We've been asked to bid for a framework tender from a group of town councils. They want robotic lawn mowers for the gardens of kindergartens, clinics and sheltered flats, lawns of up to 800 m² each. They won't bury wires round them, so the mower has to find the edge of the grass and notice obstacles by itself, and it may not take pictures of people. Count on 4,000 a year. It's a mid-priced product: the bids are scored on price and upkeep together, and the councils' own workshops must be able to change blade and battery with hand tools.

It has to fit the gaps and low benches on those sites: at most 540 mm long, 245 high, and 320 wide when driving straight. One caretaker carries it, so keep it under 8.5 kg. It should climb 40%, cut at least 160 mm wide, and be adjustable at least from 30 to 60 mm. The tender asks for 4 hours on a charge at an average draw of 33 W, and IP45, because people will hose it down. It will run into kerbs at full speed. The safety standard is EN 50636-2-107, and I want the blade stopped within 2 seconds of a press on stop or of somebody lifting the mower. It must use the docks we already make: they charge a 25.9 V lithium-ion pack at 2.3 A, and meet the mower's front at two contacts 58 mm apart, 65 mm (±2) above the ground.

We have our assembly hall and a small toolroom. Around us are the usual suppliers: sheet metal and welding, castings and forgings, machining, plastics of every kind, rubber, springs, printed prototypes, plating and painting, and electronics assembly.

---

**Seeing the edge before the wheels reach it**

With no wire in the ground, the choice is between a camera, satellite positioning and radar. The camera is out because of the pictures. Satellite positioning is poor beside tall walls, and these gardens are full of them. I take small 60 GHz radar modules that tell grass from paving, and two ultrasonic sensors for obstacles.

The radars must look well ahead of the casters. The wheels run at 70 rpm on a diameter of 125 mm, so the mower does 27.5 m/min, or 0.46 m/s. Two arms carry a radar each, 71 mm ahead of the front of the caster wheels. Braking at 3 m/s² takes 0.46² / 6 = 35 mm, which leaves 36 mm, or 0.08 s, for detection. Inside the nose, in line with the casters, the radars would be little more than 20 mm ahead, less than the braking takes. A third radar stands upright in the middle, inside the nose's front wall. The ultrasonic faces are turned 30° inward, so that their beams cross in front.

**Four wheels on uneven ground**

Two driven wheels at the rear steer by their difference in speed, so the front needs casters. One caster in the middle always touches the ground, but it would take the place of the dock contacts, and the sensors would tilt with the body. Two casters on a rigid body let a driven wheel lift in a hollow. So I put two casters under a nose that rolls ±10° about a lengthwise pivot. At 108 mm from the middle, that lets each caster rise or fall by 19 mm, and the sensors follow the ground beneath them.

The pivot is a stainless tube, 18 mm outside and 14 inside, in two plastic bushes; the nose's harness runs through its bore. Driving forward, the casters touch the ground 289 mm ahead of the axle, right under the front bush, so the nose's load hardly levers on the pivot. A rubber bellows covers the joint.

**Fitting the drive into 320 mm**

At 8.5 kg on 40%, the slope takes 8.5 × 9.81 × 0.371 = 31 N and rolling in grass about 8 N more. On a radius of 62.5 mm that is 2.4 N m in all. A 42 mm brushless gearmotor gives 2.5 N m continuously and 6 at peak, so the two together have twice what is needed.

The tyres are 77 mm wide for grip. Placed outside the gearbox and its seal, which end 113 mm from the middle, they would make the mower 380 wide. So the hub is hollow and reaches back over the gearbox. The bearing then lies within 2 mm of the tyre's mid-plane, and the width over the hub caps is 288. Both motors lie end to end in one barrel of glass-filled nylon, screwed under the tub.

**One turn for the cutting height**

For cutting I compare small swinging razor blades with one rigid star. The razors need less power but frequent changing, and upkeep is scored. The star is 2 mm hardened stainless, 180 mm across, with eight edges, so it can run both ways. A 60 W motor drives it directly at 4,000 rpm.

Lifting the whole body would need a linkage at every wheel. Instead the blade motor stands in an aluminium cup with two thread ridges, which screws through a fixed acetal drum with six starts. One turn of the blade shield moves the blade from 25 to 70 mm. So steep a thread could creep. The motor's peak reaction is 0.27 N m, and the 0.9 kg unit adds 0.9 × 9.81 × 0.045 / 2π = 0.06. Two leaf springs press into notches with 19 N each and hold 2 × 19 × 0.0325 × tan 54° = 1.7 N m (notch wall 44°, friction 10°). The price is that the user must switch off and turn the mower over.

The cup is metal because it carries the motor's heat to the air below. It is die-cast with its thread, then turned where an O-ring seals it in the tub's floor.

**Dry inside, and stopped at once**

Tub and lid meet on a 3 mm sponge cord squeezed to 2.1. Shafts have lip seals, the screws of both lids, the radar arms and the motors have bonded seals, and a membrane lets the body breathe.

The stop button carries two magnets over two Hall switches. One informs the controller. The other opens a line that clears a latch, which cuts the drives and drops the brake relays of blade and wheels whatever the controller does; a broken wire does the same. When the mower is lifted, each caster stem drops 5 mm and takes its magnet from a switch, which also cuts and brakes, until the controller arms the drives again. Turned over, the stems slide back, so a lift that lasts half a second, longer than a jolt, clears the latch too, until someone presses ON.

**Making 4,000 a year**

That number pays for injection moulds, and moulding gives bosses, grooves and ribs that thermoformed shells would need as extra pieces. The sunlit shells are ASA, mostly 3 mm thick with 1° of draft. Axle and pivot housings are glass-filled nylon for stiffness. The caster rods are bent from hard-drawn 6 mm stainless, and the blade is laser-cut.

Motors, battery, sensors, bearings and seals are bought. The battery is seven cells in series and two in parallel, 7 Ah, strapped down between the drum and the main board. Eight-core leads run to the motors. The blade motor's lead lies in a coil of three turns, which takes up the cup's turn and lift.

Assembly starts with the tub: pivot housing and bellows, then the complete axle, then the cutting unit from above. The nose is built separately and slides into its bushes, where a circlip holds it. Board, battery, lid and cover follow, and last guard, shield, blade and wheels. In each drive the wheel bearing's seal goes in after the shaft, so that a tube can back the inner ring while the shaft is drawn in.

For service the cover pulls off by hand and bares eight lid screws; under the lid, two cables unclip from the battery strap, and two more screws free it. The blade hangs on one M5 bolt.

**Against the brief**

- Size: met, 488 × 288 × 221 mm driving straight, against 540 × 320 × 245. In a tight turn a caster swings out to about 171 mm from the middle.
- Mass: met, 7.5 kg against 8.5.
- Cut: met, 180 mm wide, 25 to 70 mm high, against 160 and 30 to 60.
- 800 m²: met on paper. 0.18 × 0.46 × 3,600 is about 300 m² an hour, so one charge sweeps some 1,640 m², overlaps included.
- 40% slope: met for torque, 2 × 2.5 N m against 2.4; grip on wet grass to be worked out from the driven wheels' load, then tested. There is no holding brake, only shorted motor phases, so it may creep when parked on a slope. With the drivers cut even that short would be gone, so a relay for each wheel motor closes it, as one does for the blade; the creep that is left on 40% is to be measured, and may call for a holding brake.
- 4 hours: met on paper. With 3.5 Ah cells it is 25.9 × 7 / 33 = 5.5 h, from a new pack run flat, and 4 h once it has aged to 73%. Cells of 2.5 Ah would just miss it, with 25.9 × 5 / 33 = 3.9 h, and a third row of them, 19 mm deeper, does not fit between drum and main board.
- 33 W: to be tested; it holds only in grass that is cut often.
- Dock: met on level ground, contacts 58 mm apart with their undersides at 64.5, against 65 ± 2; that leaves 1.5 mm downward for tolerances and wear. Charging takes at least 7 / 2.3 = 3.0 h.
- Blade stop: missed when only the rear is lifted. From the button or a lifted caster I estimate 1.4 s, to be tested, as are IP45 and EN 50636-2-107. If only the rear is lifted, the casters stay down, and the stop depends on the inclinometer and the controller. A rear raised 289 × 0.371 = 107 mm tilts no more than a 40% slope, so the axle needs some drop, a bellows in place of the foam at its neck, and a switch in the casters' line. How far it drops and what guides it have still to be worked out.
- Edge and obstacle finding, without pictures: to be tested. The 0.08 s is tight, and shorter downhill, so a safe speed near edges has still to be worked out.
- Kerbs: missed above 64 mm, to be tested below. I estimate 140 N at a caster, which bends its rod with 140 × 57.5 / 21.2 = 380 MPa. So the rod is hard-drawn; soft 304 would stay bent. Ribs brace the caster towers in the nose, at an estimated 33 MPa against about 45 for ASA. A kerb higher than 64 mm strikes the charging contacts first, above 82 mm their fins, above 125 mm the nose's front wall, and above 146 mm the radar arms. A rubber buffer beside the contacts, clear of the dock, must take that blow of 7.5 × 0.46² / 2 = 0.8 J. The arms, some 50 mm further forward, need their own. Travel, mounting and the force on the nose I have not worked out for either. If one caster takes the whole blow, 140 N holds only with 2 × 800 / 140 = 11 mm of give; the true force must be calculated, and rod and towers strengthened to suit.
- Hand tools: met for blade and battery, with an 8 mm spanner and a cross-head screwdriver.
- Price and upkeep: not costed; moulds, parts, assembly, and spare blades and packs have yet to be priced.

The model that follows has neither the axle's drop and switch nor the buffers. Next, before release:

1. Axle switch: work out the drop, draw it, and test it with the latch and the wheel relays.
2. Buffers and casters: work out the blows, then size and draw what they need.
3. Cells: order samples and test the 4 hours with them.

design.py (build123d, millimetres) builds the pieces and their assembly, and ends with product, the parts list, where each made piece names the folder of its shop programs. Its other words: bodies: what moves as one, the first standing still; joins: how the copies of a body hold; joints: a tree, each at 0 in the pose drawn; holds_by: the pair that keeps a setting, or hand, or load; lifted: off the floor for this move; stops: copies that meet at the end of a range; rolls: how it runs on the floor; springs: their two ends; cables: drawn only; order: each copy with the way it comes from, and how far; show: about six seconds of the product at work; along: threaded on before the wire is fixed; bends: pressed aside as the other moves; yearly: how many are made in a year; spec: the ratings, loads, sizes and flows of such a product; turn: leaves its place by turning; drives: what moves each axis; tools: tool points with their payload. Part 1 of 4:

FILE: design.py
"""Robotic lawn mower with a pivoting radar nose. Origin on the ground under the rear axle; the nose points to -x."""
import functools
import math

from build123d import *


WALL = 3  # of the large mouldings
# A plan is a list of corners (x, y, radius); those named _HALF give the right half, front to rear.

# Drive wheels and axle; their Z runs outward from the mower's middle
WHEEL_R = 62.5
TYRE_IN, TYRE_OUT = 64, 141
TREAD = [(49, TYRE_IN, 2), (55, 74, 14), (57.5, 102, 200), (55.5, 134, 8), (50, TYRE_OUT, 2)]
SPIKES, SPIKE_IN = 16, 126.5
KNOB_ROWS = [(0, 75, 9), (0, 117.5, 9), (0.5, 88, 9), (0.5, 102.5, 9)]  # share of the spikes' pitch, place across, width
KNOB_LONG, KNOB_ROOT, KNOB_TOP, KNOB_TAPER = 7, 52, 62.4, 13
WHEEL_TURNED = 7
DISC_R, DISC_Z, HUB_FACE = 46.5, 137.5, 141.5
HUB_R, HUB_IN, HUB_KEYS = 44.5, 65, 8
BARB_R, BARB_Z, TYRE_STRETCH = 49.5, 134, 0.9  # four barbs that the tyre is stretched over
HUB_SEAT, HUB_FLOOR = 114, 134
CAP_R, CAP_TOP, CAP_SKIRT, CAP_LEDGE = 21.5, 144, 19.9, 137.6
BARREL_R, BARREL_END, NECK_BLEND, NECK_FLARE = 33, 76, 3, 3.5
NECK = [(-16, -27.6, 8), (0, -28, 0), (30, -27.3, 8), (30, 27.3, 8), (0, 28, 0), (-16, 27.6, 8)]
NECK_X, NECK_PILOT, NECK_BOSS = 7, 39, 8
NECK_SCREWS = [(NECK_X + u, v) for u in (-10, 10) for v in (-21.5, 21.5)]
NECK_RIB_BESIDE, NECK_RIB_T, NECK_RIB_TOP, NECK_RING = 5, 2, 145, 38.2  # in the tub: a rib on each side of those screws, and a ring round the cables' hole
CARRIER_PCD, GEAR_PCD = 71, 35
GEAR_D, GEAR_FACE, GEAR_LONG, GEAR_MOTOR = 42, 96, 48, 42
WHEEL_SHAFT, SHAFT_FLAT = 10, 1  # two flats share the torque
BEARING_AT, BEARING_SEAT, BEARING_W, SEAL_AT = 98, 10.96, 6, 105.5  # the seat is bored after moulding

# Tub, lid and cover
BODY_HALF = [(-249, 48, 60), (-245, 101, 12), (-205, 105, 10), (-199, 68, 10), (-113, 73, 12), (-76, 121, 14), (60, 118, 16), (63.5, 45, 300)]
FLOOR, REAR_FLOOR, ARCH_R = 100, 134.5, 74
BAND_LOW, BAND_TOP, LID_STEP = 144, 158, 174
TUB_INSET = 5
HANDLE = [(-214, 104.6), (-80, 119.8), (-84, 107.4), (-212, 93)]
CORD_D, CORD_FITTED, CORD_INSET, GROOVE = 3, 2.1, 4.7, 147
ROOF = [(-340, 162.5, 0), (-224, 186, 300), (-80, 204, 200), (-8, 207.5, 100), (49, 185, 20), (103, 192, 0)]
COVER_HALF = [(-300, 0, 100), (-292, 33, 8), (-273, 47, 8), (-264, 96, 8), (-207, 104, 6), (-202, 67, 10), (-114, 72, 12), (-76, 120, 12), (62, 117, 14), (66.5, 45, 300)]
LID_DROP = WALL + 0.3  # the lid's top lies this far under the cover's
LID_SCREWS = [(x, s * y) for x, y in ((-225, 80), (-186, 50), (-60, 98), (42, 99)) for s in (-1, 1)]
COVER_POSTS = [(x, s * y) for x, y in ((-226, 52), (-45, 74), (22, 62)) for s in (-1, 1)]  # the cover pulls off by hand and bares the lid's screws
POST_D, POST_BEAD, POST_SLEEVE = 4.9, 5.3, (4.5, 9, 6)  # the rubber sleeve's bore, outside and length
GUARD_SCREWS = [(x, s * y) for x, y in ((-212, 48), (-115, 54)) for s in (-1, 1)]
GASKET_T, GASKET_FITTED, FOAM_T, FOAM_FITTED = 2.5, 1.6, 1.6, 1  # closed-cell foam: at pod and neck, and in the nose
VENT, VENT_D = (35, 49), 6  # evens out the pressure and lets the buzzer be heard
BOSS_D, PILOT_D, CLEAR_D = 7.5, 2.8, 3.9  # for thread-forming screws 3.5
SMALL_BOSS, SMALL_PILOT, SMALL_CLEAR = 6.2, 2.3, 3.3  # for thread-forming screws 2.9
TOWER_D, TOWER_BORE, TOWER_BOSS = 12, 7.6, 15
SEAL_M3, SEAL_M4 = (3.05, 6.35, 1.22), (4.5, 7, 1)  # bonded seals, under the heads of screws whose holes would let water in

# Keypad pod
POD = [(-204, -42, 14), (-91, -42, 14), (-91, 42, 14), (-204, 42, 14)]
POD_TOP, DECK = 217.5, 216
STOP_X, STOP_R, STOP_TOP, STOP_TRAVEL = -161, 21, 221, 5
STOP_CROWN, STOP_RIM, STOP_STEM = 218.5, 18.3, 7  # the button's underside, the inside of its rim, its stem
GUIDE_TOP, GUIDE_LOW, GUIDE_D = STOP_CROWN - STOP_TRAVEL, 195.5, 11.4  # 18 long, so that a thumb on the rim tips the button by 1 degree only
WELL_R, WELL_FLOOR, WELL_WALL = 25.2, 210.6, 2  # the dry well under the button
SPRING_D, SPRING_WIRE, SPRING_SEAT = 16, 1, 206.4
FOLD_LOW, FOLD_T = 213.5, 0.7  # the keypad's rolling fold seals round the button
STOP_LEGS, LEG_D = [(0, -14.5), (0, 14.5)], 6.4  # each carries a magnet over a Hall switch
STOP_MAGNET = 209.6  # 13 mT at its switch at rest, 37 after 2.1 of travel; the switch closes by 35.5 and opens by 15
KEYS = [(x, y) for x in (-137, -118) for y in (-23.5, 23.5)]  # off, on and start, and two for the programme
KEY_D = 16
LAMPS = [(-132, -8), (-132, 8), (-118, 0)]
RAIN_PINS, RAIN_SHANK, RAIN_HEAD = [(-196, -4), (-196, 4)], (1.5, 8), (2.4, 1.5)  # places; radius and length
RAIN_WELL = [(-206, -10, 3), (-190, -10, 3), (-190, 10, 3), (-206, 10, 3)]
POD_SCREWS = [(x, y) for x in (-191, -103) for y in (-30, 30)]
KEY_BOARD = [(-182, -37, 2), (-109, -37, 2), (-109, 37, 2), (-182, 37, 2)]
KEY_BOARD_TOP = 202.8
KEY_BOARD_SCREWS = [(x, s * y) for x, y in ((-176, 31), (-127.5, 32.5)) for s in (-1, 1)]

# Guard and cutting unit
BLADE_X, BLADE_R, BLADE_Z, BLADE_T = -150, 90, 25, 2
GUARD_LOW, GUARD_FRONT_LOW, GUARD_KNEE, COMB_HIGH, COMB_PITCH, COMB_GAPS = 28, 36, 58, 4, 11, 24
GUARD_FOOT_HALF = [(-266.5, 30, 100), (-238, 88, 60), (-193, 124, 10), (-30, 141, 0)]
GUARD_LEVELS = [(69, [(-260, 29, 95), (-232, 84, 57), (-190, 117, 10), (-30, 132, 0)]), (88, [(-249.5, 27, 85), (-226, 70, 45), (-194, 93, 10), (-30, 108, 0)]),
                (FLOOR, [(-242, 26, 75), (-225, 59, 35), (-203, 70, 10), (-30, 80, 0)])]
GUARD_END_HALF = [(-63, 92, 0), (-69, 124, 0), (-69, 160, 0), (0, 160, 0)]
SLOTS = [(-183, 109), (-160, 112.5), (-138, 115), (-119.5, 117), (-101.5, 119), (-83.5, 120.5)]  # their lower ends
SLOT_W, SLOT_LEAN, SLOT_TOP = 6.5, 18, 90
GUARD_BLISTER, BLISTER_TOP, BLISTER_EDGE = [(-140, 67.5, 5), (-113, 69.5, 5), (-103, 84, 5), (-139, 84, 8)], 111, 2.5
GUARD_COLLAR, GUARD_COLLAR_TOP = [(-117, 62.2, 0), (-74.4, 117.4, 10), (-50, 117.4, 0), (-50, 62.2, 0)], 106  # it rises to the tub's flanks in front of the wheels
SHIELD_R, SHIELD_LOW, SHIELD_TEETH = 100, 19, 48
CUP_R, CUP_LOW, CUP_TOP, CUP_WALL, CUP_FLOOR, CUP_DRAFT = 30, 46, 131, 2.1, 4, 1.1  # the wall at its rim
CUP_BAND = 105  # it is turned up to here
BLADE_SEAL, SEAL_BOSS = (16, 5), 21  # outside and width of the blade shaft's lip seal, and the boss that holds it
SHIELD_PCD, SHIELD_BORE, SHIELD_TAP = 52, 42.4, 8  # the shield passes over the blade's mount
END_LUG, END_BLOCK = 5, 110  # half the width of the cup's two lugs, and the top of the blocks that stop them at the lowest setting
LEAD, STARTS, RIDGE_Z, RIDGE_R = 45, 6, 117.5, 32.5  # one turn sets the blade from 25 to 70
DRUM_BORE, DRUM_R, DRUM_EAR, COLLAR_LOW = 32.9, 35.4, 114, 95
DRUM_EARS = [(-16, 45), (16, 45)]
DRUM_LUG_X, DRUM_LUG_Z = 39.5, 174
LEAF_X, LEAF_Y, LEAF_T, LEAF_BEND, LEAF_SCREWS = -31.5, 28, 0.8, 3.2, (130, 152)
LEAF_W, LEAF_ROOT, NOTCH_DEEP = 11, 22, 1.2
LEAF_FREE = 3  # degrees that each detent spring is bent further than it sits: 19 N in a notch, and 1.7 N m for the two against the blade motor's 0.27
LIMITER_D, DRIVE_PIN_HOLE = 6, 3.98
MOTOR_D, MOTOR_LONG, MOTOR_PCD, MOTOR_SHAFT, MOTOR_SHAFT_END = 42, 62, 34, 8, 29
MOTOR_FACE, MOTOR_PILOT = 51, (25, 2.5)
LEAD_COIL, LEAD_TURNS, LEAD_EXIT = 21, 3, 60  # the motor's coiled lead: radius, turns, and the angle at which it leaves the drum; at the highest setting it has 4 turns of radius 16
MOUNT_R, MOUNT_TOP, MOUNT_PILOT, PIN_PCD, SET_SCREW_Z = 20, 40, 12, 28, 36
MOUNT_HUB, MOUNT_FLANGE, MOUNT_SPIGOT, BOLT_HOLE = 10.5, 5, 1.8, 5.5

# Battery and main board
PACK_X, PACK_LOW, PACK = -81, 112, (40, 135, 70)
PAD_T, PAD_FITTED = 3, 2.1
LEAD_D, LEAD_CLIPS = 5, (-22, -48)  # blade motor's lead and nose harness, and their places on the strap
STRAP_W, STRAP_T, STRAP_FOOT, STRAP_SCREW_Y, STRAP_HOLE = 22, 1.5, 125, 79, 4.2
BOARD_T = 1.6
MAIN_BOARD = [(-52, -85, 3), (-36, -85, 3), (-36, -103, 3), (30, -103, 3), (30, -85, 3), (48, -85, 3), (48, 85, 3), (-52, 85, 3)]
MAIN_BOARD_Z, BOARD_WINDOW = 148, 28
MAIN_BOARD_SCREWS = [(x, y) for x in (-46, 42) for y in (-79, 0, 79)]

# Nose pivot; its own Z runs to the rear from the nose's wall
PIVOT_Z, PIVOT_FRONT, PIVOT_REAR, ROLL = 122, -305, -245, 10
PIVOT_LONG = PIVOT_REAR - PIVOT_FRONT
PIVOT_D, PIVOT_BORE, FLANGE_R, FLANGE_T, PIVOT_PCD, PIVOT_HEAD, BORE_CHAMFER = 18, 14, 21.5, 5, 33, 5.5, 0.6
HOUSING_FROM, HOUSING_TO, HOUSING_R, HOUSING_FLANGE, HOUSING_SEAT = 9.5, 69, 13, 4.5, 20  # the bushes' seat is reamed through, H7
RING_SEAT, RING_DEEP = 19.5, 1.1  # each flange has its O-ring in a rebate outside the bolts
CUFF_FROM, CUFF_TO, CUFF_BORE, CUFF_T = 50.5, 55.7, FLANGE_R - 0.3, 2  # the bellows' rear cuff; a tie draws each cuff tight
JOURNAL_R, THRUST_R, PIVOT_SPIGOT, CLIP_SEAT = PIVOT_D / 2 - 0.02, 12.5, 4, HOUSING_TO + 1.2
BELLOWS_R, BELLOWS_ROOT, FOLDS = 24, 21.2, 6

# Nose
NOSE_HALF = [(-378.5, 0, 200), (-375.5, 36, 7), (-333, 68, 5), (-362, 118, 5), (-342, 128, 30), (-283, 128, 5), (-301, 50, 20), (-305.6, 24, 20)]
NOSE_LID_HALF = [(-380, 0, 200), (-377, 37, 6), (-369.5, 43, 6), (-365.5, 122, 5), (-342, 129, 30), (-282, 129, 5), (-300, 50, 20), (-304.6, 24, 20)]
HUMP_HALF = [(-379.3, 0, 200), (-376.4, 35, 6), (-303.5, 49, 3), (-310, 20, 60)]
NOSE_FLOOR, NOSE_KEEL, NOSE_CHIN, NOSE_SKIRT, NOSE_TOP, HUMP_TOP = 101, 87, 125, 149, 159, 165
NOSE_RIM = NOSE_SKIRT - FOAM_FITTED
KEEL_X, KEEL_Y, CHIN_BLEND = -335, 40, 18
FIN, FIN_LOW, FIN_STEP = [(-371, 22.5, 4), (-333, 22.5, 1), (-333, 35.5, 1), (-371, 35.5, 4)], 70.5, 82
CONTACT_X, CONTACT_Y, CONTACT_D, CONTACT_TOP, CONTACT_END, CONTACT_BEND, CONTACT_THREAD = -365.5, 29, 6, 142, -350, 9, 14
CONTACT_GLAND = (9.1, 2.8)  # for an O-ring on the plain shank, below the thread
FIN_HEEL, CHIN_RIBS, CHIN_RIB = (-344, 83), (-11, 11), (-362, 108)  # the step at a fin's rear; the gussets under the chin: places, and where they end
SONAR_Z, SONAR_W, SONAR_H, SONAR_RECESS, SONAR_SLEEVE = 126, 45, 44, 37, 22
ARM = [(-418, 94, 10), (-363, 92, 5), (-355, 104, 5), (-312, 106, 7), (-312, 131, 7), (-420, 136, 11)]
ARM_LOW, ARM_TOP, ARM_ROOT, ARM_WALL = 146, 172, -362, 2
ARM_SEAM = [(-440, 157), (-378, 157), (-373, 161), (-290, 161)]
GUSSET = [(-408, 96, 0), (-366, 70, 0), (-366, 96, 0)]
ARM_SCREWS, ARM_CABLE, ARM_TONGUE = [(-375, 113), (-322, 119.5)], (-329.5, 114.8), 4.8
RADAR, RADAR_W, RADAR_HOLE, RADAR_Z, FRONT_RADAR_X = (-398.5, 114), 26, 9.5, 157, -370
NOSE_SCREWS = [(x, s * y) for x, y in ((-327.5, 45), (-336, 120.5), (-293.5, 120.5)) for s in (-1, 1)]
NOSE_TOWER_TOP = 137
COIL, COIL_LOW = (-312, 46), 83
NOSE_BOARD_HALF = [(-352, 36, 3), (-328, 62, 3), (-326, 113, 3), (-303, 113, 3), (-308, 56, 3), (-314, 24, 3)]
NOSE_BOARD_Z = 140
NOSE_BOARD_SCREWS = [(x, s * y) for x, y in ((-345, 17), (-313, 80)) for s in (-1, 1)]

# Casters
STEM_X, STEM_Y, STEM_LOW, STEM_BOSS = -313, 108, 87, 17
STEM_SEAT, STEM_TOWER, STEM_TOWER_D, STEM_BUSH, COLLAR_HIGH = 96, 127, 13.5, 10, 8
STEM_RIB_T, STEM_RIB_TOP = 1.8, 120.5  # four ribs brace each caster's tower, up to its cap
STEM_RIB_ENDS = NOSE_SCREWS[2:] + NOSE_BOARD_SCREWS[2:] + [(-288, s * 102) for s in (-1, 1)]  # the towers round it, and the rear wall
STEM_BORE = 8  # both bushes' seat, reamed through in line, H7; it leaves them 0.02 to 0.1 of play on the rod
STEM_TOP, STEM_DROP = 136, 5  # its magnet gives the lift switch 54 mT, and 10 when the caster hangs
ROD_D, ROD_BEND, ROD_KNEE, ROD_CRANK, TRAIL = 6, 8, (82, 65), 27, 24
CASTER_R, CASTER_HALF, CASTER_CAP, CASTER_GROOVES = 38.5, 17, 27, 10
CASTER_CROWN = [(CASTER_R, 0, 0), (37.8, 8, 25), (33, 15.5, 7), (CASTER_CAP, CASTER_HALF, 0)]
CASTER_BARBS, CASTER_BARB_R, CASTER_BARB_ARC = 3, 14, 50  # the cap's catches: number, and radius and arc of each, which runs out in the skirt
AXLE_BEARINGS, AXLE_END = (-16, 3), 11
CLIP_GROOVE, CLIP_T = 5, 0.7

UP, DOWN = (Align.CENTER, Align.CENTER, Align.MIN), (Align.CENTER, Align.CENTER, Align.MAX)
SIDES = (-1, 1)  # left, right


# ---------------------------------------------------------------- shapes that the mouldings share
def tan(degrees):
    return math.tan(math.radians(degrees))


def polar(r, degrees):
    return r * math.cos(math.radians(degrees)), r * math.sin(math.radians(degrees))


def both(half):
    return [(x, -y, r) for x, y, r in half] + [corner for corner in reversed(half) if corner[1]]


def sided(plan, side):
    return [(x, side * y, *rest) for x, y, *rest in plan]


def box_plan(x0, x1, y0, y1, r=0):
    return [(x0, y0, r), (x1, y0, r), (x1, y1, r), (x0, y1, r)]


def strip(a, b, width, r=0):
    """The plan of a rib or slot from a to b."""
    u = (Vector(b) - Vector(a)).normalized() * (width / 2)
    return [(x + i * u.X - j * u.Y, y + i * u.Y + j * u.X, r) for (x, y), i, j in ((a, -1, -1), (b, 1, -1), (b, 1, 1), (a, -1, 1))]


def grown(plan, grow=0):
    """The plan, anticlockwise, grown all round."""
    if sum(a[0] * b[1] - a[1] * b[0] for a, b in zip(plan, plan[1:] + plan[:1])) < 0:
        plan = plan[::-1]
    points, corners = [Vector(p[:2]) for p in plan], []
    for k, point in enumerate(points):
        u, v = (point - points[k - 1]).normalized(), (points[(k + 1) % len(plan)] - point).normalized()
        tip = point + Vector(u.Y + v.Y, -u.X - v.X) * (grow / (1 + u.dot(v)))
        corners.append((tip.X, tip.Y, max(plan[k][2] + math.copysign(1, u.cross(v).Z) * grow, 0.4) if plan[k][2:] and plan[k][2] else 0))
    return corners


def outline(plan, grow=0, z=0):
    """The plan at height z with its corners rounded."""
    plan = grown(plan, grow)
    points, corners, edges = [Vector(x, y, z) for x, y, _ in plan], [], []
    for k, tip in enumerate(points):
        u, v, r = (tip - points[k - 1]).normalized(), (points[(k + 1) % len(plan)] - tip).normalized(), plan[k][2]
        half = math.acos(min(u.dot(v), 1)) / 2
        corners.append((tip - u * r * math.tan(half), tip + (v - u).normalized() * r * (1 / math.cos(half) - 1), tip + v * r * math.tan(half)) if r else (tip,))
    for corner, after in zip(corners, corners[1:] + corners[:1]):
        if len(corner) == 3:
            edges.append(Edge.make_three_point_arc(*corner))
        edges.append(Edge.make_line(corner[-1], after[0]))
    return Wire(edges)


def ruled(*wires):
    """A straight loft through outlines, with true planes where its sides are flat."""
    solid = Solid.make_loft(wires, ruled=True)
    faces = []
    for face in solid.faces():
        corners = [edge @ 0 for edge in face.outer_wire().order_edges()] if face.geom_type == GeomType.BSPLINE else []
        flat = len(corners) == 4 and all(abs(e.length - (e @ 1 - e @ 0).length) < 1e-7 for e in face.edges())
        flat = flat and abs((corners[1] - corners[0]).cross(corners[2] - corners[0]).normalized().dot(corners[3] - corners[0])) < 1e-7
        faces.append(Face(Wire.make_polygon(corners)) if flat else face)
    return Solid(Shell(faces)) if any(f.geom_type == GeomType.BSPLINE for f in solid.faces()) else solid


def drafted(plan, root, tip, grow=0, draft=1):
    """A solid that narrows by the draft from the height root to the height tip."""
    if not draft:
        return Solid.extrude(Face(outline(plan, grow, root)), (0, 0, tip - root))
    return ruled(outline(plan, grow, root), outline(plan, grow - abs(tip - root) * tan(draft), tip))


def peg(at, root, tip, d, draft=0.5):
    """A boss or cored hole that has the diameter d at its tip."""
    base, high = Plane((*at, root), z_dir=(0, 0, tip - root)), abs(tip - root)
    return Solid.make_cone(d / 2 + high * tan(draft), d / 2, high, base) if draft else Solid.make_cylinder(d / 2, high, base)


def pilot(at, mouth, end, d):
    """A cored hole for a thread-forming screw; it has the diameter d a little way in."""
    return peg(at, mouth, end, d + 0.1 - 2 * abs(end - mouth) * tan(0.5))


def rib(a, b, root, tip, thick=1.6):
    return drafted(strip(a, b, thick), root, tip, abs(tip - root) * tan(0.5), 0.5)


def across(profile, reach=200):
    """A side view (x, z, radius), drawn out to both sides."""
    return Solid.extrude(Plane.XZ.offset(reach) * Face(outline(profile)), (0, 2 * reach, 0))


def under(line, drop=0):
    """All that lies under a line of the side view, lowered by drop."""
    return across([(x, z - drop, *r) for x, z, *r in line] + [(line[-1][0], 0), (line[0][0], 0)])


def half_section(profile):
    """The half section (r, z, radius) of a round piece."""
    return Plane.XZ * Face(outline(profile))


def turned(profile):
    return Solid.revolve(half_section(profile), 360, Axis.Z)


def round_about(shape, count, start=0):
    return [shape.rotate(Axis.Z, start + 360 * k / count) for k in range(count)]


@functools.cache
def roof_at(x):
    return Face(outline([*ROOF, (ROOF[-1][0], 0), (ROOF[0][0], 0)])).intersect(Edge.make_line((x, 100), (x, 300))).edges()[0].bounding_box().max.Y


BODY, NOSE = both(BODY_HALF), both(NOSE_HALF)
ROOF_SLOPE = math.degrees(math.atan2(ROOF[2][1] - ROOF[1][1], ROOF[2][0] - ROOF[1][0]))
PIVOT = Plane((PIVOT_FRONT, 0, PIVOT_Z), x_dir=(0, 0, 1), z_dir=(1, 0, 0))
PIVOT_SCREWS = [polar(PIVOT_PCD / 2, 45 + 90 * k) for k in range(4)]


def pivot_pad(top, root, face, grow=0):
    """A flat seat round the pivot on a drafted wall; it runs up to the height top."""
    r = FLANGE_R + 0.2
    return PIVOT * drafted([(top - PIVOT_Z, -r - 0.3, 0), (top - PIVOT_Z, r + 0.3, 0), (-r, r, r - 1), (-r, -r, r - 1)], root, face, grow, 0)


def nut_traps(wall, reach, floor):
    """Inside a wall at x: pockets for the pivot's lower lock nuts; their outer ribs go on up beside the upper two, which a spanner reaches."""
    u, v = PIVOT_SCREWS[0]
    ribs = [rib((wall, s * y), (wall + reach, s * y), floor, PIVOT_Z + top) for s in SIDES for y, top in ((v + 3.85, u + 4), (v - 3.7, 0.4 - u))]
    return ribs + [drafted(box_plan(wall, wall + 0.9 * reach, s * (v - 0.8), s * (v + 3.5)), floor, PIVOT_Z - u - 3.3, draft=0.5) for s in SIDES]


def lid_seat(x):
    """Where a boss of the tub meets its well in the lid."""
    return round(roof_at(x)) - 22


def cover_seat(x):
    return round(roof_at(x)) - 12


def pod_seat(x):
    return round(roof_at(x)) - 9


def sonar_plane(side):
    """On the inside of the nose's sonar wall, looking out."""
    a, b = (Vector(x, side * y, SONAR_Z) for x, y, _ in NOSE_HALF[2:4])
    along = (b - a).normalized() * side
    out = Vector(-along.Y, along.X, 0)
    return Plane((a + b) / 2 - out * (WALL + (NOSE_RIM - SONAR_Z) * tan(1)), x_dir=-along, z_dir=out + Vector(0, 0, -tan(1)))


# ---------------------------------------------------------------- body
def under_tub(rise=0):
    """The room under the tub's floor: flat in front, arched over the wheels, flat behind."""
    r, front, rear = ARCH_R + rise, FLOOR + rise, REAR_FLOOR + rise
    a, b = ((-math.sqrt(r**2 - (z - WHEEL_R) ** 2), z) for z in (front, rear))
    arch = Edge.make_three_point_arc(a, (polar(r, 130)[0], WHEEL_R + polar(r, 130)[1]), b)
    corners = [b, (100, rear), (100, 0), (-300, 0), (-300, front), a]
    side_view = Face(Wire([arch, *(Edge.make_line(p, q) for p, q in zip(corners, corners[1:]))]))
    return Solid.extrude(Plane.XZ.offset(200) * side_view, (0, 400, 0))


def tub_hollows():
    """The screw towers and handles are hollow from below."""
    towers = [peg(at, FLOOR - 5, lid_seat(at[0]) - TOWER_BOSS - WALL, TOWER_BORE) for at in LID_SCREWS]
    groove = strip((-200.5, 100.3), (-87.5, 113), 6, 2.5)
    return towers + [drafted(sided(groove, s), BAND_LOW - 1, BAND_TOP - WALL - 0.5) for s in SIDES]


def make_tub():
    floor = FLOOR + WALL
    pack_front, pack_rear = PACK_X - PACK[0] / 2, PACK_X + PACK[0] / 2
    with BuildPart() as room:
        add(drafted(BODY, GROOVE + 4, FLOOR, -TUB_INSET - WALL - 0.1))
        add(under_tub(WALL), mode=Mode.SUBTRACT)
        add(drafted(BODY, BAND_TOP + 1, GROOVE + 4, -2.65, 1))
        add(drafted(BODY, GROOVE + 4, GROOVE, -2.65 - 8 * tan(1), 1) - drafted(BODY, GROOVE, GROOVE + 4, -6.55))  # groove for the cord seal
        # bosses for guard, drum, strap and main board; the battery's cradle; floor ribs
        add([peg(at, FLOOR, FLOOR + 14, BOSS_D) for at in GUARD_SCREWS], mode=Mode.SUBTRACT)
        add([peg((BLADE_X + x, s * y), FLOOR, DRUM_EAR, BOSS_D) for x, y in DRUM_EARS for s in SIDES], mode=Mode.SUBTRACT)
        add([peg((PACK_X, s * STRAP_SCREW_Y), FLOOR, STRAP_FOOT, BOSS_D) for s in SIDES], mode=Mode.SUBTRACT)
        add([peg(at, FLOOR, MAIN_BOARD_Z, SMALL_BOSS) for at in MAIN_BOARD_SCREWS], mode=Mode.SUBTRACT)
        add(peg((BLADE_X, 0), FLOOR, floor + 3, 2 * DRUM_R + 4.4, 1), mode=Mode.SUBTRACT)
        add([rib((pack_front - 3, y), (pack_rear + 4, y), FLOOR, PACK_LOW - PAD_FITTED) for y in (-44, -22, 22, 44)], mode=Mode.SUBTRACT)
        add([rib((x, y), (x + 2, y), FLOOR, PACK_LOW + 22, 2) for x in (pack_front - 3.5, pack_rear + 1.5) for y in (-33, 33)], mode=Mode.SUBTRACT)
        add([rib((-250, y), (-195, y), FLOOR, BAND_LOW, 1.8) & under([(-260, BAND_LOW - 2), (-238, BAND_LOW - 2), (-190, floor + 5)]) for y in (-26, 26)], mode=Mode.SUBTRACT)  # they carry the nose's moment into the floor
        add(nut_traps(PIVOT_REAR + 2, 6.5, FLOOR), mode=Mode.SUBTRACT)
        rear_ribs = [(y, REAR_FLOOR + 7, 1.6) for y in (-62, -36, 36, 62)]
        rear_ribs += [(y + s * NECK_RIB_BESIDE, NECK_RIB_TOP, NECK_RIB_T) for _, y in NECK_SCREWS[:2] for s in SIDES]  # they carry the wheels' thrust from the neck into arch and rear wall
        add([rib((-34, y), (62, y), FLOOR, top, thick) for y, top, thick in rear_ribs], mode=Mode.SUBTRACT)
        add(peg((NECK_X, 0), REAR_FLOOR, NECK_RIB_TOP, NECK_RING), mode=Mode.SUBTRACT)
    with BuildPart() as tub:
        add(drafted(BODY, BAND_LOW, FLOOR - 1, -TUB_INSET))
        add(under_tub(), mode=Mode.SUBTRACT)
        add(drafted(BODY, BAND_LOW, BAND_TOP))
        add([drafted(sided(HANDLE, s), BAND_LOW, BAND_TOP, -0.3) for s in SIDES])
        add(pivot_pad(BAND_LOW, PIVOT_LONG + 2.5, PIVOT_LONG))
        add(peg((BLADE_X, 0), FLOOR + 1, COLLAR_LOW, 2 * CUP_R + 9, 1))  # collar round the motor cup
        add(peg((NECK_X, 0), REAR_FLOOR + 1, REAR_FLOOR - 4, NECK_PILOT, 1))  # pilot for the axle housing
        add(room.part, mode=Mode.SUBTRACT)
        add([peg(at, FLOOR, lid_seat(at[0]) - TOWER_BOSS, TOWER_D) - under_tub(WALL / 2) for at in LID_SCREWS])
        add([peg(at, lid_seat(at[0]) - TOWER_BOSS, lid_seat(at[0]), BOSS_D) for at in LID_SCREWS])
        add(tub_hollows(), mode=Mode.SUBTRACT)
        # holes
        add([pilot(at, lid_seat(at[0]), lid_seat(at[0]) - TOWER_BOSS, PILOT_D) for at in LID_SCREWS], mode=Mode.SUBTRACT)
        add([pilot(at, FLOOR, FLOOR + 12, PILOT_D) for at in GUARD_SCREWS], mode=Mode.SUBTRACT)
        add([pilot((BLADE_X + x, s * y), DRUM_EAR, floor - 0.5, PILOT_D) for x, y in DRUM_EARS for s in SIDES], mode=Mode.SUBTRACT)
        add([pilot((PACK_X, s * STRAP_SCREW_Y), STRAP_FOOT, floor + 2, PILOT_D) for s in SIDES], mode=Mode.SUBTRACT)
        add([pilot(at, MAIN_BOARD_Z, REAR_FLOOR + WALL - 8 * (at[0] < 0), SMALL_PILOT) for at in MAIN_BOARD_SCREWS], mode=Mode.SUBTRACT)
        add([peg(at, REAR_FLOOR - 1, REAR_FLOOR + 4, d, 0) for at, d in [(VENT, VENT_D), *((at, CLEAR_D) for at in NECK_SCREWS)]], mode=Mode.SUBTRACT)
        add(peg((NECK_X, 0), NECK_RIB_TOP + 1, REAR_FLOOR - 5, NECK_PILOT - 5.4, 1), mode=Mode.SUBTRACT)
        add(Pos(BLADE_X, 0) * turned([(0, COLLAR_LOW), (CUP_R + 0.25, COLLAR_LOW), (CUP_R + 0.2, floor - 3.6), (CUP_R + 2.5, floor - 3.6), (CUP_R + 2.5, floor),
                                      (DRUM_R + 0.2, floor), (DRUM_R + 0.4, floor + 4), (0, floor + 4)]), mode=Mode.SUBTRACT)  # seats of the O-ring and the drum
        add(tub_side_holes(), mode=Mode.SUBTRACT)
    return tub.part


def tub_side_holes():
    return [PIVOT * peg(at, PIVOT_LONG - 1, PIVOT_LONG + 6, d, 0) for at, d in [((0, 0), 2 * HOUSING_R + 0.2), *((at, SMALL_CLEAR) for at in PIVOT_SCREWS)]]


def make_cord_seal():
    path = outline(BODY, -CORD_INSET, GROOVE + CORD_FITTED / 2)
    with BuildPart() as cord:
        with BuildSketch(Plane(path @ 0, z_dir=path % 0)):
            Circle(CORD_D / 2)
        sweep(path=path)
    return cord.part


def make_lid():
    tongue = GROOVE + CORD_FITTED
    with BuildPart() as room:
        add(drafted(BODY, tongue - 1, 215, -5.6))
        add(under(ROOF, LID_DROP + WALL), mode=Mode.INTERSECT)
        # wells for its own screws, blind sockets for the cover's posts, pads for the pod's screws
        add([peg(at, 215, lid_seat(at[0]), TOWER_D) for at in LID_SCREWS], mode=Mode.SUBTRACT)
        add([peg(at, 215, cover_seat(at[0]) - 2.2, POST_SLEEVE[1] + 4) for at in COVER_POSTS], mode=Mode.SUBTRACT)
        add([peg(at, 215, pod_seat(at[0]) + 1.5, SMALL_BOSS + 1, 2) for at in POD_SCREWS], mode=Mode.SUBTRACT)
        add([rib((x, -125), (x, 125), 215, round(roof_at(x)) - 10) for x in (-26, 6)], mode=Mode.SUBTRACT)
    with BuildPart() as lid:
        add(drafted(BODY, LID_STEP, 215, -3.2))
        add(under(ROOF, LID_DROP), mode=Mode.INTERSECT)
        add(drafted(BODY, BAND_TOP, LID_STEP, -1.3))
        add(drafted(BODY, BAND_TOP, tongue, -3.4))
        add(room.part, mode=Mode.SUBTRACT)
        add([peg(at, 215, lid_seat(at[0]) + WALL, TOWER_BORE) for at in LID_SCREWS], mode=Mode.SUBTRACT)
        add([peg(at, 215, cover_seat(at[0]) + rise, d) for at in COVER_POSTS for rise, d in ((0, POST_BEAD + 0.7), (1, POST_SLEEVE[1] - 0.6))], mode=Mode.SUBTRACT)
        add([peg(at, 160, 215, d, 0) for places, d in ((LID_SCREWS, CLEAR_D), (POD_SCREWS, SMALL_CLEAR)) for at in places], mode=Mode.SUBTRACT)
        add(drafted(box_plan(-168, -111, -22, 22, 6), 170, 215, draft=0), mode=Mode.SUBTRACT)  # window for the keypad's ribbon
    return lid.part


def make_cover():
    r, bead = POST_D / 2, POST_BEAD / 2
    post = turned([(0, 0), (r - 0.3, 0), (bead, 0.6), (r, 1), (r + 0.14, 16), (0, 16)])  # its bead catches under the sleeve
    with BuildPart() as cover:
        add(drafted(both(COVER_HALF), 160, 215, draft=0))
        add(under(ROOF), mode=Mode.INTERSECT)
        add(under(ROOF, WALL) - [Pos(*at, cover_seat(at[0])) * post for at in COVER_POSTS], mode=Mode.SUBTRACT)
        add([peg(at, cover_seat(at[0]), cover_seat(at[0]) + 9, 2) for at in COVER_POSTS], mode=Mode.SUBTRACT)
        add(drafted(POD, 170, 215, 0.9, 0), mode=Mode.SUBTRACT)
    return cover.part


def stop_well():
    """The dry well under the stop button, with the spring's pocket and the stem's guide: its body and its hollow."""
    r, pocket, guide, bore = WELL_R, SPRING_D / 2 + 0.4, GUIDE_D / 2, STOP_STEM / 2 + 0.15
    floor, seat = WELL_FLOOR - WELL_WALL, SPRING_SEAT - WELL_WALL
    body = turned([(0, GUIDE_LOW), (guide, GUIDE_LOW), (guide + 0.15, seat), (pocket + 1.7, seat), (pocket + 1.8, floor), (r + 1.8, floor, 1.5), (r + 2, DECK - 1), (0, DECK - 1)])
    hollow = turned([(0, GUIDE_LOW), (bore, GUIDE_LOW), (bore + (GUIDE_TOP - 0.4 - GUIDE_LOW) * tan(0.5), GUIDE_TOP - 0.4), (bore + 0.55, GUIDE_TOP), (guide, GUIDE_TOP), (guide + 0.15, SPRING_SEAT),
                     (pocket, SPRING_SEAT), (pocket + 0.1, WELL_FLOOR), (r - 0.15, WELL_FLOOR, 0.6), (r, POD_TOP), (0, POD_TOP)])
    return Pos(STOP_X, 0) * body, Pos(STOP_X, 0) * hollow


def make_pod():
    ceiling, (well, hollow) = DECK - WALL, stop_well()
    with BuildPart() as pod:
        add(drafted(POD, 180, POD_TOP, 0.4))
        chamfer(pod.edges().group_by(Axis.Z)[-1], 0.6)
        add(drafted(POD, 179, ceiling, 0.4 - WALL), mode=Mode.SUBTRACT)
        add(under(ROOF, LID_DROP - GASKET_FITTED), mode=Mode.SUBTRACT)
        add(drafted(POD, POD_TOP + 1, DECK, -2.2, 3), mode=Mode.SUBTRACT)  # bed of the keypad
        add(drafted(RAIN_WELL, POD_TOP + 1, DECK - 1, draft=3), mode=Mode.SUBTRACT)
        add(drafted(box_plan(-96, -88, -11, 11), POD_TOP + 1, DECK - 0.4, draft=3), mode=Mode.SUBTRACT)  # drain
        # bosses, and the stop button's well with holes for its legs
        add([peg(at, ceiling + 1, 180, SMALL_BOSS) - under(ROOF, LID_DROP) for at in POD_SCREWS])
        add([peg(at, ceiling + 1, KEY_BOARD_TOP, SMALL_BOSS) for at in KEY_BOARD_SCREWS])
        add(well)
        add(hollow, mode=Mode.SUBTRACT)
        add([peg((STOP_X + x, y), WELL_FLOOR, WELL_FLOOR - WELL_WALL, LEG_D + 0.8, 0) for x, y in STOP_LEGS], mode=Mode.SUBTRACT)
        add([pilot(at, KEY_BOARD_TOP, ceiling, SMALL_PILOT) for at in KEY_BOARD_SCREWS] + [pilot(at, pod_seat(at[0]) + 4.5, pod_seat(at[0]) + 17.5, SMALL_PILOT) for at in POD_SCREWS], mode=Mode.SUBTRACT)
        add([peg(at, DECK, pod_seat(at[0]) + 20, 3) for at in POD_SCREWS[:2]], mode=Mode.SUBTRACT)  # the tall bosses are cored from under the keypad
        for places, d in ((KEYS, 11), (LAMPS + RAIN_PINS, 3.1)):
            add([peg(at, ceiling, POD_TOP, d, 0) for at in places], mode=Mode.SUBTRACT)
    return pod.part


POD_GASKET = [grown([((x - POD[0][0]) / polar(1, ROOF_SLOPE)[0], y, r) for x, y, r in POD], grow) for grow in (0.5, -3.5)]  # it lies on the slope of the lid


def flat_gasket(outside, inside, thick):
    with BuildPart() as gasket:
        with BuildSketch():
            add(Face(outline(outside)))
            add(Face(outline(inside)), mode=Mode.SUBTRACT)
        extrude(amount=thick)
    return gasket.part


def make_pod_gasket():
    return flat_gasket(*POD_GASKET, GASKET_T)


def make_keypad():
    inner, outer = STOP_R + 0.1, WELL_R - 0.5
    with BuildPart() as keypad:
        add(drafted(POD, DECK, DECK + 1, -2.6, 0))
        with Locations(*[(*at, DECK + 1) for at in KEYS]):
            Cone(KEY_D / 2, KEY_D / 2 - 0.6, 0.6, align=UP)
            Cylinder(KEY_D / 2 - 1.8, 0.6, align=UP, mode=Mode.SUBTRACT)
        add(drafted(RAIN_WELL, DECK, DECK + 1, 0.3, 0), mode=Mode.SUBTRACT)
        for places, d in (([(STOP_X, 0)], 2 * outer - FOLD_T), (LAMPS, 3.2)):
            add([peg(at, DECK, DECK + 1, d, 0) for at in places], mode=Mode.SUBTRACT)
        add(Pos(STOP_X, 0) * turned([(STOP_RIM, DECK), (inner - 0.1, DECK), (inner, FOLD_LOW, 1.5), (outer, FOLD_LOW, 1.5), (outer + 0.1, DECK), (outer + 0.1, DECK + 1), (outer - FOLD_T + 0.1, DECK + 1),
                                     (outer - FOLD_T, FOLD_LOW + FOLD_T, 0.8), (inner + FOLD_T, FOLD_LOW + FOLD_T, 0.8), (inner + FOLD_T - 0.1, DECK + 1), (STOP_RIM, DECK + 1)]))  # the fold, and the ring that is bonded under the button's rim
    return keypad.part


def make_stop_button():
    rim, stem = DECK + 1, STOP_STEM / 2
    with BuildPart() as button:
        revolve(half_section([(0, STOP_TOP), (STOP_R - 0.1, STOP_TOP, 2), (STOP_R, rim), (STOP_RIM, rim), (STOP_RIM - 0.1, STOP_CROWN), (stem + (STOP_CROWN - GUIDE_LOW - 0.4) * tan(0.5), STOP_CROWN),
                              (stem, GUIDE_LOW + 0.4), (stem - 0.4, GUIDE_LOW), (0, GUIDE_LOW)]), Axis.Z)
        add(pilot((0, 0), GUIDE_LOW, STOP_CROWN, SMALL_PILOT), mode=Mode.SUBTRACT)
        add([peg(at, STOP_CROWN, STOP_MAGNET, LEG_D) for at in STOP_LEGS])  # legs with seats for the magnets
        add([hole for at in STOP_LEGS for hole in (peg(at, STOP_MAGNET, STOP_MAGNET + 2, 4.1, 0), peg(at, STOP_MAGNET + 2, STOP_CROWN, 2.8))], mode=Mode.SUBTRACT)
    return button.part


def make_stop_spring():
    with BuildPart() as spring:
        with BuildSketch():
            Circle(SPRING_D / 2)
            Circle(SPRING_D / 2 - SPRING_WIRE, mode=Mode.SUBTRACT)
        extrude(amount=STOP_CROWN - SPRING_SEAT)
    return spring.part


def make_rain_pin():
    (r, long), (head, high) = RAIN_SHANK, RAIN_HEAD
    with BuildPart() as pin:
        revolve(half_section([(0, -long), (r - 0.3, -long), (r, 0.4 - long), (r, 0), (head, 0), (head, high, 0.8), (0, high)]), Axis.Z)
    return pin.part


def guard_hood(wall=0):
    """The guard's outside, or a surface that far inside it."""
    foot = both(GUARD_FOOT_HALF)
    levels = [(foot, GUARD_LOW - wall, -wall + 0.07), (foot, GUARD_KNEE - 0.4 * wall, -wall - 0.5)]
    levels += [(both(half), z - k * wall, -j * wall) for (z, half), k, j in zip(GUARD_LEVELS, (0.7, 0.85, 1), (0.75, 0.6, 0.3))]
    return ruled(*[outline(plan, grow, z) for plan, z, grow in levels])


def guard_collars(wall=0):
    """The outside of the two collars under the tub's flanks, or a surface that far inside it."""
    return [drafted(sided(GUARD_COLLAR, s), GUARD_KNEE + 6, FLOOR - wall if wall else GUARD_COLLAR_TOP, 0.6 - wall) for s in SIDES]


def guard_end():
    return drafted(both(GUARD_END_HALF), FLOOR + 20, 0)


def guard_comb():
    """The gaps of the comb; in front its edge is higher, to let tall grass in."""
    rim = outline(both(GUARD_FOOT_HALF), -WALL / 2)
    middle = rim.param_at_point((GUARD_FOOT_HALF[0][0] + WALL / 2, 0))
    gaps = [drafted(box_plan(-300, -200, -88, 88), GUARD_LOW - 8, GUARD_FRONT_LOW, draft=30)]
    for k in range(COMB_GAPS):
        share = (middle + (k + 0.5) * COMB_PITCH / rim.length) % 1
        p, t = rim @ share, rim % share
        if not 74 < abs(p.Y) < 86:
            top = (GUARD_FRONT_LOW if abs(p.Y) < 80 else GUARD_LOW) + COMB_HIGH
            gaps += [drafted(sided(strip((p.X - 2 * t.Y, p.Y + 2 * t.X), (p.X + 2 * t.Y, p.Y - 2 * t.X), 5.5), s), top, GUARD_LOW - 8, draft=-3) for s in SIDES]
    return gaps


def make_guard():
    with BuildPart() as guard:
        add(guard_hood())
        add([drafted(sided(GUARD_BLISTER, s), FLOOR - 9, BLISTER_TOP, draft=2) for s in SIDES])
        fillet(guard.edges().group_by(Axis.Z)[-1], BLISTER_EDGE)
        add([collar - drafted(BODY, BAND_LOW, FLOOR, 0.3 - TUB_INSET) for collar in guard_collars()])
        add([guard_hood(WALL), *guard_collars(WALL)], mode=Mode.SUBTRACT)
        add([drafted(sided(GUARD_BLISTER, s), FLOOR - 12, BLISTER_TOP - WALL, 0.3 - WALL, 2) for s in SIDES], mode=Mode.SUBTRACT)
        add(guard_end(), mode=Mode.SUBTRACT)
        add(guard_comb(), mode=Mode.SUBTRACT)
        slots = [strip((x, y), (x - SLOT_LEAN, SLOT_TOP - 5 * (k < 2)), SLOT_W, 3) for k, (x, y) in enumerate(SLOTS)] + [strip((-220, 89), (-217, 86), 3.5, 1.5)]
        add([drafted(sided(slot, s), GUARD_KNEE, FLOOR + 1, draft=0) for slot in slots for s in SIDES], mode=Mode.SUBTRACT)
        add([peg(at, FLOOR - 4, FLOOR + 1, d, 0) for at, d in [((BLADE_X, 0), 2 * CUP_R + 9.8), *((at, CLEAR_D + 0.4) for at in GUARD_SCREWS)]], mode=Mode.SUBTRACT)
    return guard.part


# ---------------------------------------------------------------- nose
def nose_scoops(wall=0):
    """What is cut from the underside: the raised chin, and the floor on each side of the keel."""
    half = [(66.4 + 0.4 * wall, NOSE_KEEL - 5, 0), (66 + 0.4 * wall, NOSE_FLOOR + wall, 0), (42 + 0.4 * wall, NOSE_CHIN + wall, CHIN_BLEND + wall)]
    arch = Solid.extrude(Plane.YZ.offset(-400) * Face(outline([*half, *[(-y, z, r) for y, z, r in reversed(half)]])), (100, 0, 0))
    chin = arch & drafted(box_plan(-410, KEEL_X + wall + 0.8, -80, 80), NOSE_KEEL - 6, NOSE_CHIN + WALL + 1)
    return [chin, *(drafted(sided(box_plan(-400, -260, KEEL_Y - wall - 0.3, 150), s), NOSE_KEEL - 5, NOSE_FLOOR + wall) for s in SIDES)]


def sonar_notches():
    low = -SONAR_H / 2
    plan = [(-SONAR_W / 2 - 0.1, low), (SONAR_W / 2 + 0.1, low), (SONAR_W / 2 + 0.55, 26), (-SONAR_W / 2 - 0.55, 26)]
    return [sonar_plane(s) * drafted(plan, -0.5, 6, draft=0) for s in SIDES]


def nose_side_holes():
    holes = [((0, 0), PIVOT_D + 0.1, -6), *((at, SMALL_CLEAR, -6) for at in PIVOT_SCREWS)]
    return [PIVOT * peg(at, 1, to, d, 0) for at, d, to in holes]


def nose_towers():
    return [peg(at, COIL_LOW - 2, NOSE_TOWER_TOP - WALL, TOWER_BORE - 0.4) for at in NOSE_SCREWS]

def make_nose_housing():
    floor, chin = NOSE_FLOOR + WALL, NOSE_CHIN + WALL
    stems, coils = ([(x, s * y) for s in SIDES] for x, y in ((STEM_X, STEM_Y), COIL))
    with BuildPart() as room:
        add(drafted(NOSE, NOSE_RIM + 1, NOSE_KEEL + WALL, tan(1) - WALL))
        add(nose_scoops(WALL), mode=Mode.SUBTRACT)
        # towers for casters, lid and board; ribs that hold the sonars and the front radar
        add([peg(at, NOSE_KEEL, STEM_TOWER, STEM_TOWER_D) for at in stems], mode=Mode.SUBTRACT)
        add([peg(at, NOSE_KEEL, NOSE_TOWER_TOP, TOWER_D - 0.5) for at in NOSE_SCREWS], mode=Mode.SUBTRACT)
        add([peg(at, NOSE_KEEL, NOSE_BOARD_Z, SMALL_BOSS) for at in NOSE_BOARD_SCREWS], mode=Mode.SUBTRACT)
        add([rib((STEM_X, math.copysign(STEM_Y, y)), (x, y), NOSE_FLOOR, STEM_RIB_TOP, STEM_RIB_T) for x, y in STEM_RIB_ENDS], mode=Mode.SUBTRACT)  # they carry a knock on a caster into the walls
        add(nut_traps(PIVOT_FRONT - 2, -6.3, NOSE_KEEL), mode=Mode.SUBTRACT)
        for s in SIDES:
            web = rib((KEEL_X + 1, s * FLANGE_R), (PIVOT_FRONT - 1, s * FLANGE_R), NOSE_KEEL, NOSE_BOARD_Z, 1.8)  # it ties the pivot's wall to keel and chin
            add(web & under([(-345, chin - 1), (-326, chin - 1), (-310, NOSE_BOARD_Z - 3), (-300, NOSE_BOARD_Z - 3)]), mode=Mode.SUBTRACT)
            for (x, y), web in zip(NOSE_SCREWS[1::2], ((-6.5, 0, -4.5, 4.5), (-4.5, 4.5, 0, 8), (-4.5, 11, -4.5, 8))):  # they tie the towers to the walls
                add(drafted(sided(box_plan(x + web[0], x + web[1], y + web[2], y + web[3]), s), NOSE_KEEL, NOSE_TOWER_TOP if y > CONTACT_Y + 20 else chin, 0.4, 0.5), mode=Mode.SUBTRACT)
            for u in (-18, 18):
                a, b = (sonar_plane(s).from_local_coords((u, -SONAR_H / 2, w)) for w in (-3.3, -8))
                add(rib((a.X, a.Y), (b.X, b.Y), NOSE_FLOOR, floor + 12), mode=Mode.SUBTRACT)
            y = RADAR_W / 2
            channel = [(-380, y - 1.5), (FRONT_RADAR_X - 0.3, y - 1.5), (FRONT_RADAR_X - 0.3, y + 0.3), (FRONT_RADAR_X + BOARD_T + 0.3, y + 0.3), (FRONT_RADAR_X + BOARD_T + 0.3, y - 1.5),
                       (FRONT_RADAR_X + BOARD_T + 2.3, y - 1.5), (FRONT_RADAR_X + BOARD_T + 2.3, y + 2.3), (-380, y + 2.3)]
            add(drafted(sided(channel, s), NOSE_CHIN, chin + 14, 0.15, 0.5), mode=Mode.SUBTRACT)
    with BuildPart() as housing:
        add(drafted(NOSE, NOSE_RIM, NOSE_KEEL))
        add(nose_scoops(), mode=Mode.SUBTRACT)
        hook = [(-380, FIN_STEP), (CONTACT_X + CONTACT_D / 2, FIN_STEP), (CONTACT_X + CONTACT_D / 2 + 0.2, FIN_LOW, CONTACT_BEND - 2.5), (FIN_HEEL[0], FIN_LOW),
                (FIN_HEEL[0] + 0.3, FIN_HEEL[1]), (-330, FIN_HEEL[1]), (-330, 60), (-380, 60)]
        add([drafted(sided(FIN, s), NOSE_CHIN + 1, FIN_LOW, draft=0.6) - across(hook) for s in SIDES])
        gusset = across([(CHIN_RIB[0], NOSE_CHIN + 1), (CHIN_RIB[0], NOSE_CHIN), (KEEL_X + 1, CHIN_RIB[1]), (KEEL_X + 1, NOSE_CHIN + 1)])
        add([rib((CHIN_RIB[0] - 1, y), (KEEL_X + 2, y), NOSE_CHIN + 1, CHIN_RIB[1]) & gusset for y in CHIN_RIBS])
        add([peg(at, NOSE_FLOOR + 1, STEM_LOW, STEM_BOSS, 1) for at in stems])
        add([peg(at, NOSE_FLOOR + 1, COIL_LOW, TOWER_D + 0.6, 1) for at in coils + NOSE_SCREWS[:2]])
        add(pivot_pad(NOSE_RIM, -2.5, 0))
        add(room.part, mode=Mode.SUBTRACT)
        add(sonar_notches(), mode=Mode.SUBTRACT)
        # hollows and holes
        for end, low in ((FIN_HEEL[0] - 2.2, FIN_LOW), (-335.5, FIN_HEEL[1])):
            add([drafted(sided(box_plan(-359, end, 25.2, 32.8, 1.5), s), chin + 1, low + WALL, draft=0.6) for s in SIDES], mode=Mode.SUBTRACT)
        add([peg((CONTACT_X, s * CONTACT_Y), chin + 1, FIN_STEP - 1, CONTACT_D + 0.1) for s in SIDES], mode=Mode.SUBTRACT)
        r, deep = CONTACT_GLAND[0] / 2, CONTACT_GLAND[1]
        add([Pos(CONTACT_X, s * CONTACT_Y, chin) * turned([(0, -deep), (r, -deep), (r, -0.4), (r + 0.3, 0), (0, 0)]) for s in SIDES], mode=Mode.SUBTRACT)
        add([peg(at, floor + 1, COIL_LOW + 2, 8.2) for at in coils], mode=Mode.SUBTRACT)
        add(nose_towers(), mode=Mode.SUBTRACT)
        add([peg(at, NOSE_TOWER_TOP - 4, NOSE_TOWER_TOP + 1, CLEAR_D, 0) for at in NOSE_SCREWS], mode=Mode.SUBTRACT)
        add([pilot(at, NOSE_BOARD_Z, chin, SMALL_PILOT) for at in NOSE_BOARD_SCREWS] + [peg(at, NOSE_FLOOR - 1, chin - 2, 3) for at in NOSE_BOARD_SCREWS[2:]], mode=Mode.SUBTRACT)
        r = STEM_BORE / 2
        bore = [(0, STEM_LOW - 1), (6.6, STEM_LOW - 1), (6.45, STEM_SEAT), (r + 0.3, STEM_SEAT), (r, STEM_SEAT + 0.5), (r, STEM_TOWER - 0.5), (r + 0.3, STEM_TOWER), (r + 0.3, STEM_TOWER + 1), (0, STEM_TOWER + 1)]
        add([Pos(*at) * turned(bore) for at in stems], mode=Mode.SUBTRACT)
        add(nose_side_holes(), mode=Mode.SUBTRACT)
    return housing.part


NOSE_GASKET = [grown(NOSE, grow) for grow in (0.1, -WALL - 0.1)]


def make_nose_gasket():
    return flat_gasket(*NOSE_GASKET, FOAM_T)


def radar_screws(side):
    return [(RADAR[0] + s * RADAR_HOLE, side * RADAR[1] + s * RADAR_HOLE) for s in SIDES]


def make_nose_lid():
    ceiling, tray = NOSE_TOP - WALL, ARM_LOW + 2.5
    with BuildPart() as lid:
        add(drafted(both(NOSE_LID_HALF), NOSE_SKIRT, NOSE_TOP))
        chamfer(lid.edges().group_by(Axis.Z)[-1], 0.5)
        with BuildPart():
            add(drafted(both(HUMP_HALF), NOSE_TOP - 1, HUMP_TOP, draft=3))
            fillet(edges().group_by(Axis.Z)[-1], 1.2)
        for s in SIDES:
            arm = sided(ARM, s)
            add(drafted(arm, NOSE_SKIRT, ARM_TOP) & under(ARM_SEAM))
            add(drafted(arm, NOSE_SKIRT, ARM_LOW) & under([(-440, ARM_TOP), (ARM_ROOT, ARM_TOP)]))
            add(drafted(arm, NOSE_SKIRT + 1, ARM_TOP - ARM_WALL - FOAM_FITTED, -ARM_WALL - 0.35))  # tongue inside the cap, up to its gasket
            add(drafted(sided(GUSSET, s), ceiling - 3, ceiling - 0.5, draft=0))
            # the radar's tray and the cable's trough
            add(drafted(arm, ARM_TOP, NOSE_TOP, -ARM_TONGUE), mode=Mode.SUBTRACT)
            hollow = drafted(arm, NOSE_TOP, tray, -ARM_TONGUE - (ARM_TOP - NOSE_TOP) * tan(1))
            pocket = hollow & drafted(box_plan(-440, ARM_ROOT - 3.5, -150, 150), NOSE_TOP, tray)
            tower = (ARM_SCREWS[0][0], s * ARM_SCREWS[0][1])
            add(pocket - [peg(tower, ARM_LOW, NOSE_TOP + 1, 10.8), *(peg(at, ARM_LOW, RADAR_Z, SMALL_BOSS) for at in radar_screws(s))], mode=Mode.SUBTRACT)
            add([pilot(at, RADAR_Z, tray, SMALL_PILOT) for at in radar_screws(s)], mode=Mode.SUBTRACT)
            add(hollow & drafted(sided([(-368, 90), (-346, 90), (-361, 116.5), (-359.5, 119.5), (-347, 126.2), (-347, 140), (-368, 140)], s), NOSE_TOP, NOSE_SKIRT + WALL), mode=Mode.SUBTRACT)
            add(peg(tower, ARM_LOW - 1, ceiling, 6.8), mode=Mode.SUBTRACT)
            add([drafted(sided(plan, s), ARM_LOW - 1, ceiling) for plan in ([(-365.8, 45.2, 1.5), (-335, 68.4, 1.5), (-356, 104.6, 1.2), (-364, 92.7, 1.5)], strip((-343, 129.1), (-318, 128.7), 1.9))], mode=Mode.SUBTRACT)
        with BuildPart(mode=Mode.SUBTRACT):  # inside, with bosses and the rib over the front radar
            add(drafted(NOSE, NOSE_SKIRT - 1, ceiling, 0.6 - WALL))
            add(drafted(both(HUMP_HALF), ceiling - 1, HUMP_TOP - WALL, -3.6, 2))
            add([peg(at, HUMP_TOP, NOSE_SKIRT - 2, BOSS_D + 0.2) for at in NOSE_SCREWS], mode=Mode.SUBTRACT)
            add(rib((-380, 0), (FRONT_RADAR_X + 4, 0), HUMP_TOP, NOSE_CHIN + WALL + RADAR_W + 0.2), mode=Mode.SUBTRACT)
        add([peg(at, NOSE_SKIRT, NOSE_TOWER_TOP, BOSS_D) for at in NOSE_SCREWS])
        add([pilot(at, NOSE_TOWER_TOP, ceiling, PILOT_D) for at in NOSE_SCREWS], mode=Mode.SUBTRACT)
        add([peg((x, s * y), ceiling - 1, NOSE_TOP + 1, d, 0) for (x, y), d in [(ARM_CABLE, 8), *((at, SMALL_CLEAR) for at in ARM_SCREWS)] for s in SIDES], mode=Mode.SUBTRACT)
    return lid.part


@functools.cache
def make_right_arm_cap():
    with BuildPart() as cap:
        add(drafted(ARM, NOSE_SKIRT, ARM_TOP))
        fillet(cap.edges().group_by(Axis.Z)[-1], 1.5)
        add(drafted(ARM, NOSE_SKIRT, ARM_TOP, 1.2, 0) & under(ARM_SEAM, -1.5))  # bead along the seam
        add(under(ARM_SEAM), mode=Mode.SUBTRACT)
        add(drafted(ARM, NOSE_SKIRT, ARM_TOP - ARM_WALL, -ARM_WALL), mode=Mode.SUBTRACT)
        add([peg(at, ARM_TOP - 1, NOSE_TOP, SMALL_BOSS) for at in ARM_SCREWS])
        add([pilot(at, NOSE_TOP, ARM_TOP - ARM_WALL, SMALL_PILOT) for at in ARM_SCREWS], mode=Mode.SUBTRACT)
    return cap.part


ARM_GASKET = [grown(ARM, -inset) for inset in (ARM_WALL + 0.5, ARM_TONGUE + 0.6)]


def make_arm_gasket():
    return flat_gasket(*ARM_GASKET, FOAM_T)


def make_left_arm_cap():
    right = make_right_arm_cap()
    with BuildPart() as cap:
        add(right)
        mirror(about=Plane.XZ, mode=Mode.REPLACE)
    return cap.part


def make_sonar_holder():
    w, h, r = SONAR_W / 2, SONAR_H / 2, SONAR_RECESS / 2
    with BuildPart() as holder:
        add(drafted(box_plan(-w, w, -h, h, 1), 0, 12))
        split(bisect_by=Plane((0, 0, 8), z_dir=(0, 0.15, 1)), keep=Keep.BOTTOM)  # the face leans back
        add(drafted(box_plan(-w - 2, w + 2, -h, h, 0.5), -2, 0, draft=0))  # flange
        add(peg((0, 0), -2, -10, SONAR_SLEEVE + 4, 1))
        add(drafted(box_plan(-r, r, -r, r, 7), 13, 1, 0.4, 3), mode=Mode.SUBTRACT)
        add(peg((0, 0), 2, -10, SONAR_SLEEVE - 1.1), mode=Mode.SUBTRACT)
        add([peg((i * (w - 3), j * (h - 2.9)), -2, 5.5 - 2.7 * (j > 0), 2.8) for i in SIDES for j in SIDES], mode=Mode.SUBTRACT)  # corners cored from behind
    return holder.part


def bent_rod(points, bend, d):
    with BuildPart() as rod:
        with BuildLine() as path:
            FilletPolyline(*points, radius=bend)
        with BuildSketch(Plane(points[0], z_dir=Vector(points[1]) - Vector(points[0]))):
            Circle(d / 2)
        sweep(path=path.line)
    return rod.part


CONTACT_PATH = [(0, 0, CONTACT_TOP), (0, 0, FIN_LOW - CONTACT_D / 2), (CONTACT_END - CONTACT_X, 0, FIN_LOW - CONTACT_D / 2)]


def make_charging_contact():
    return bent_rod(CONTACT_PATH, CONTACT_BEND, CONTACT_D)


def make_pivot_tube():
    bore, r, groove, collar, end = PIVOT_BORE / 2, JOURNAL_R, PIVOT_D / 2 - 0.5, HOUSING_FROM - 1, CLIP_SEAT + 4
    with BuildPart() as tube:
        revolve(half_section([(bore, BORE_CHAMFER - PIVOT_SPIGOT), (bore + BORE_CHAMFER, -PIVOT_SPIGOT), (r - 0.5, -PIVOT_SPIGOT), (r, 0.5 - PIVOT_SPIGOT), (r, 0), (RING_SEAT, 0), (RING_SEAT, RING_DEEP), (FLANGE_R, RING_DEEP),
                         (FLANGE_R, FLANGE_T - 0.4), (FLANGE_R - 0.4, FLANGE_T), (THRUST_R, FLANGE_T), (THRUST_R, collar), (r, collar), (r, CLIP_SEAT), (groove, CLIP_SEAT), (groove, CLIP_SEAT + 1.3), (r, CLIP_SEAT + 1.3),
                         (r, end - 0.5), (r - 0.5, end), (bore + BORE_CHAMFER, end), (bore, end - BORE_CHAMFER)]), Axis.Z)
        add([peg(at, 0, FLANGE_T, 3.4, 0) for at in PIVOT_SCREWS], mode=Mode.SUBTRACT)
    return tube.part
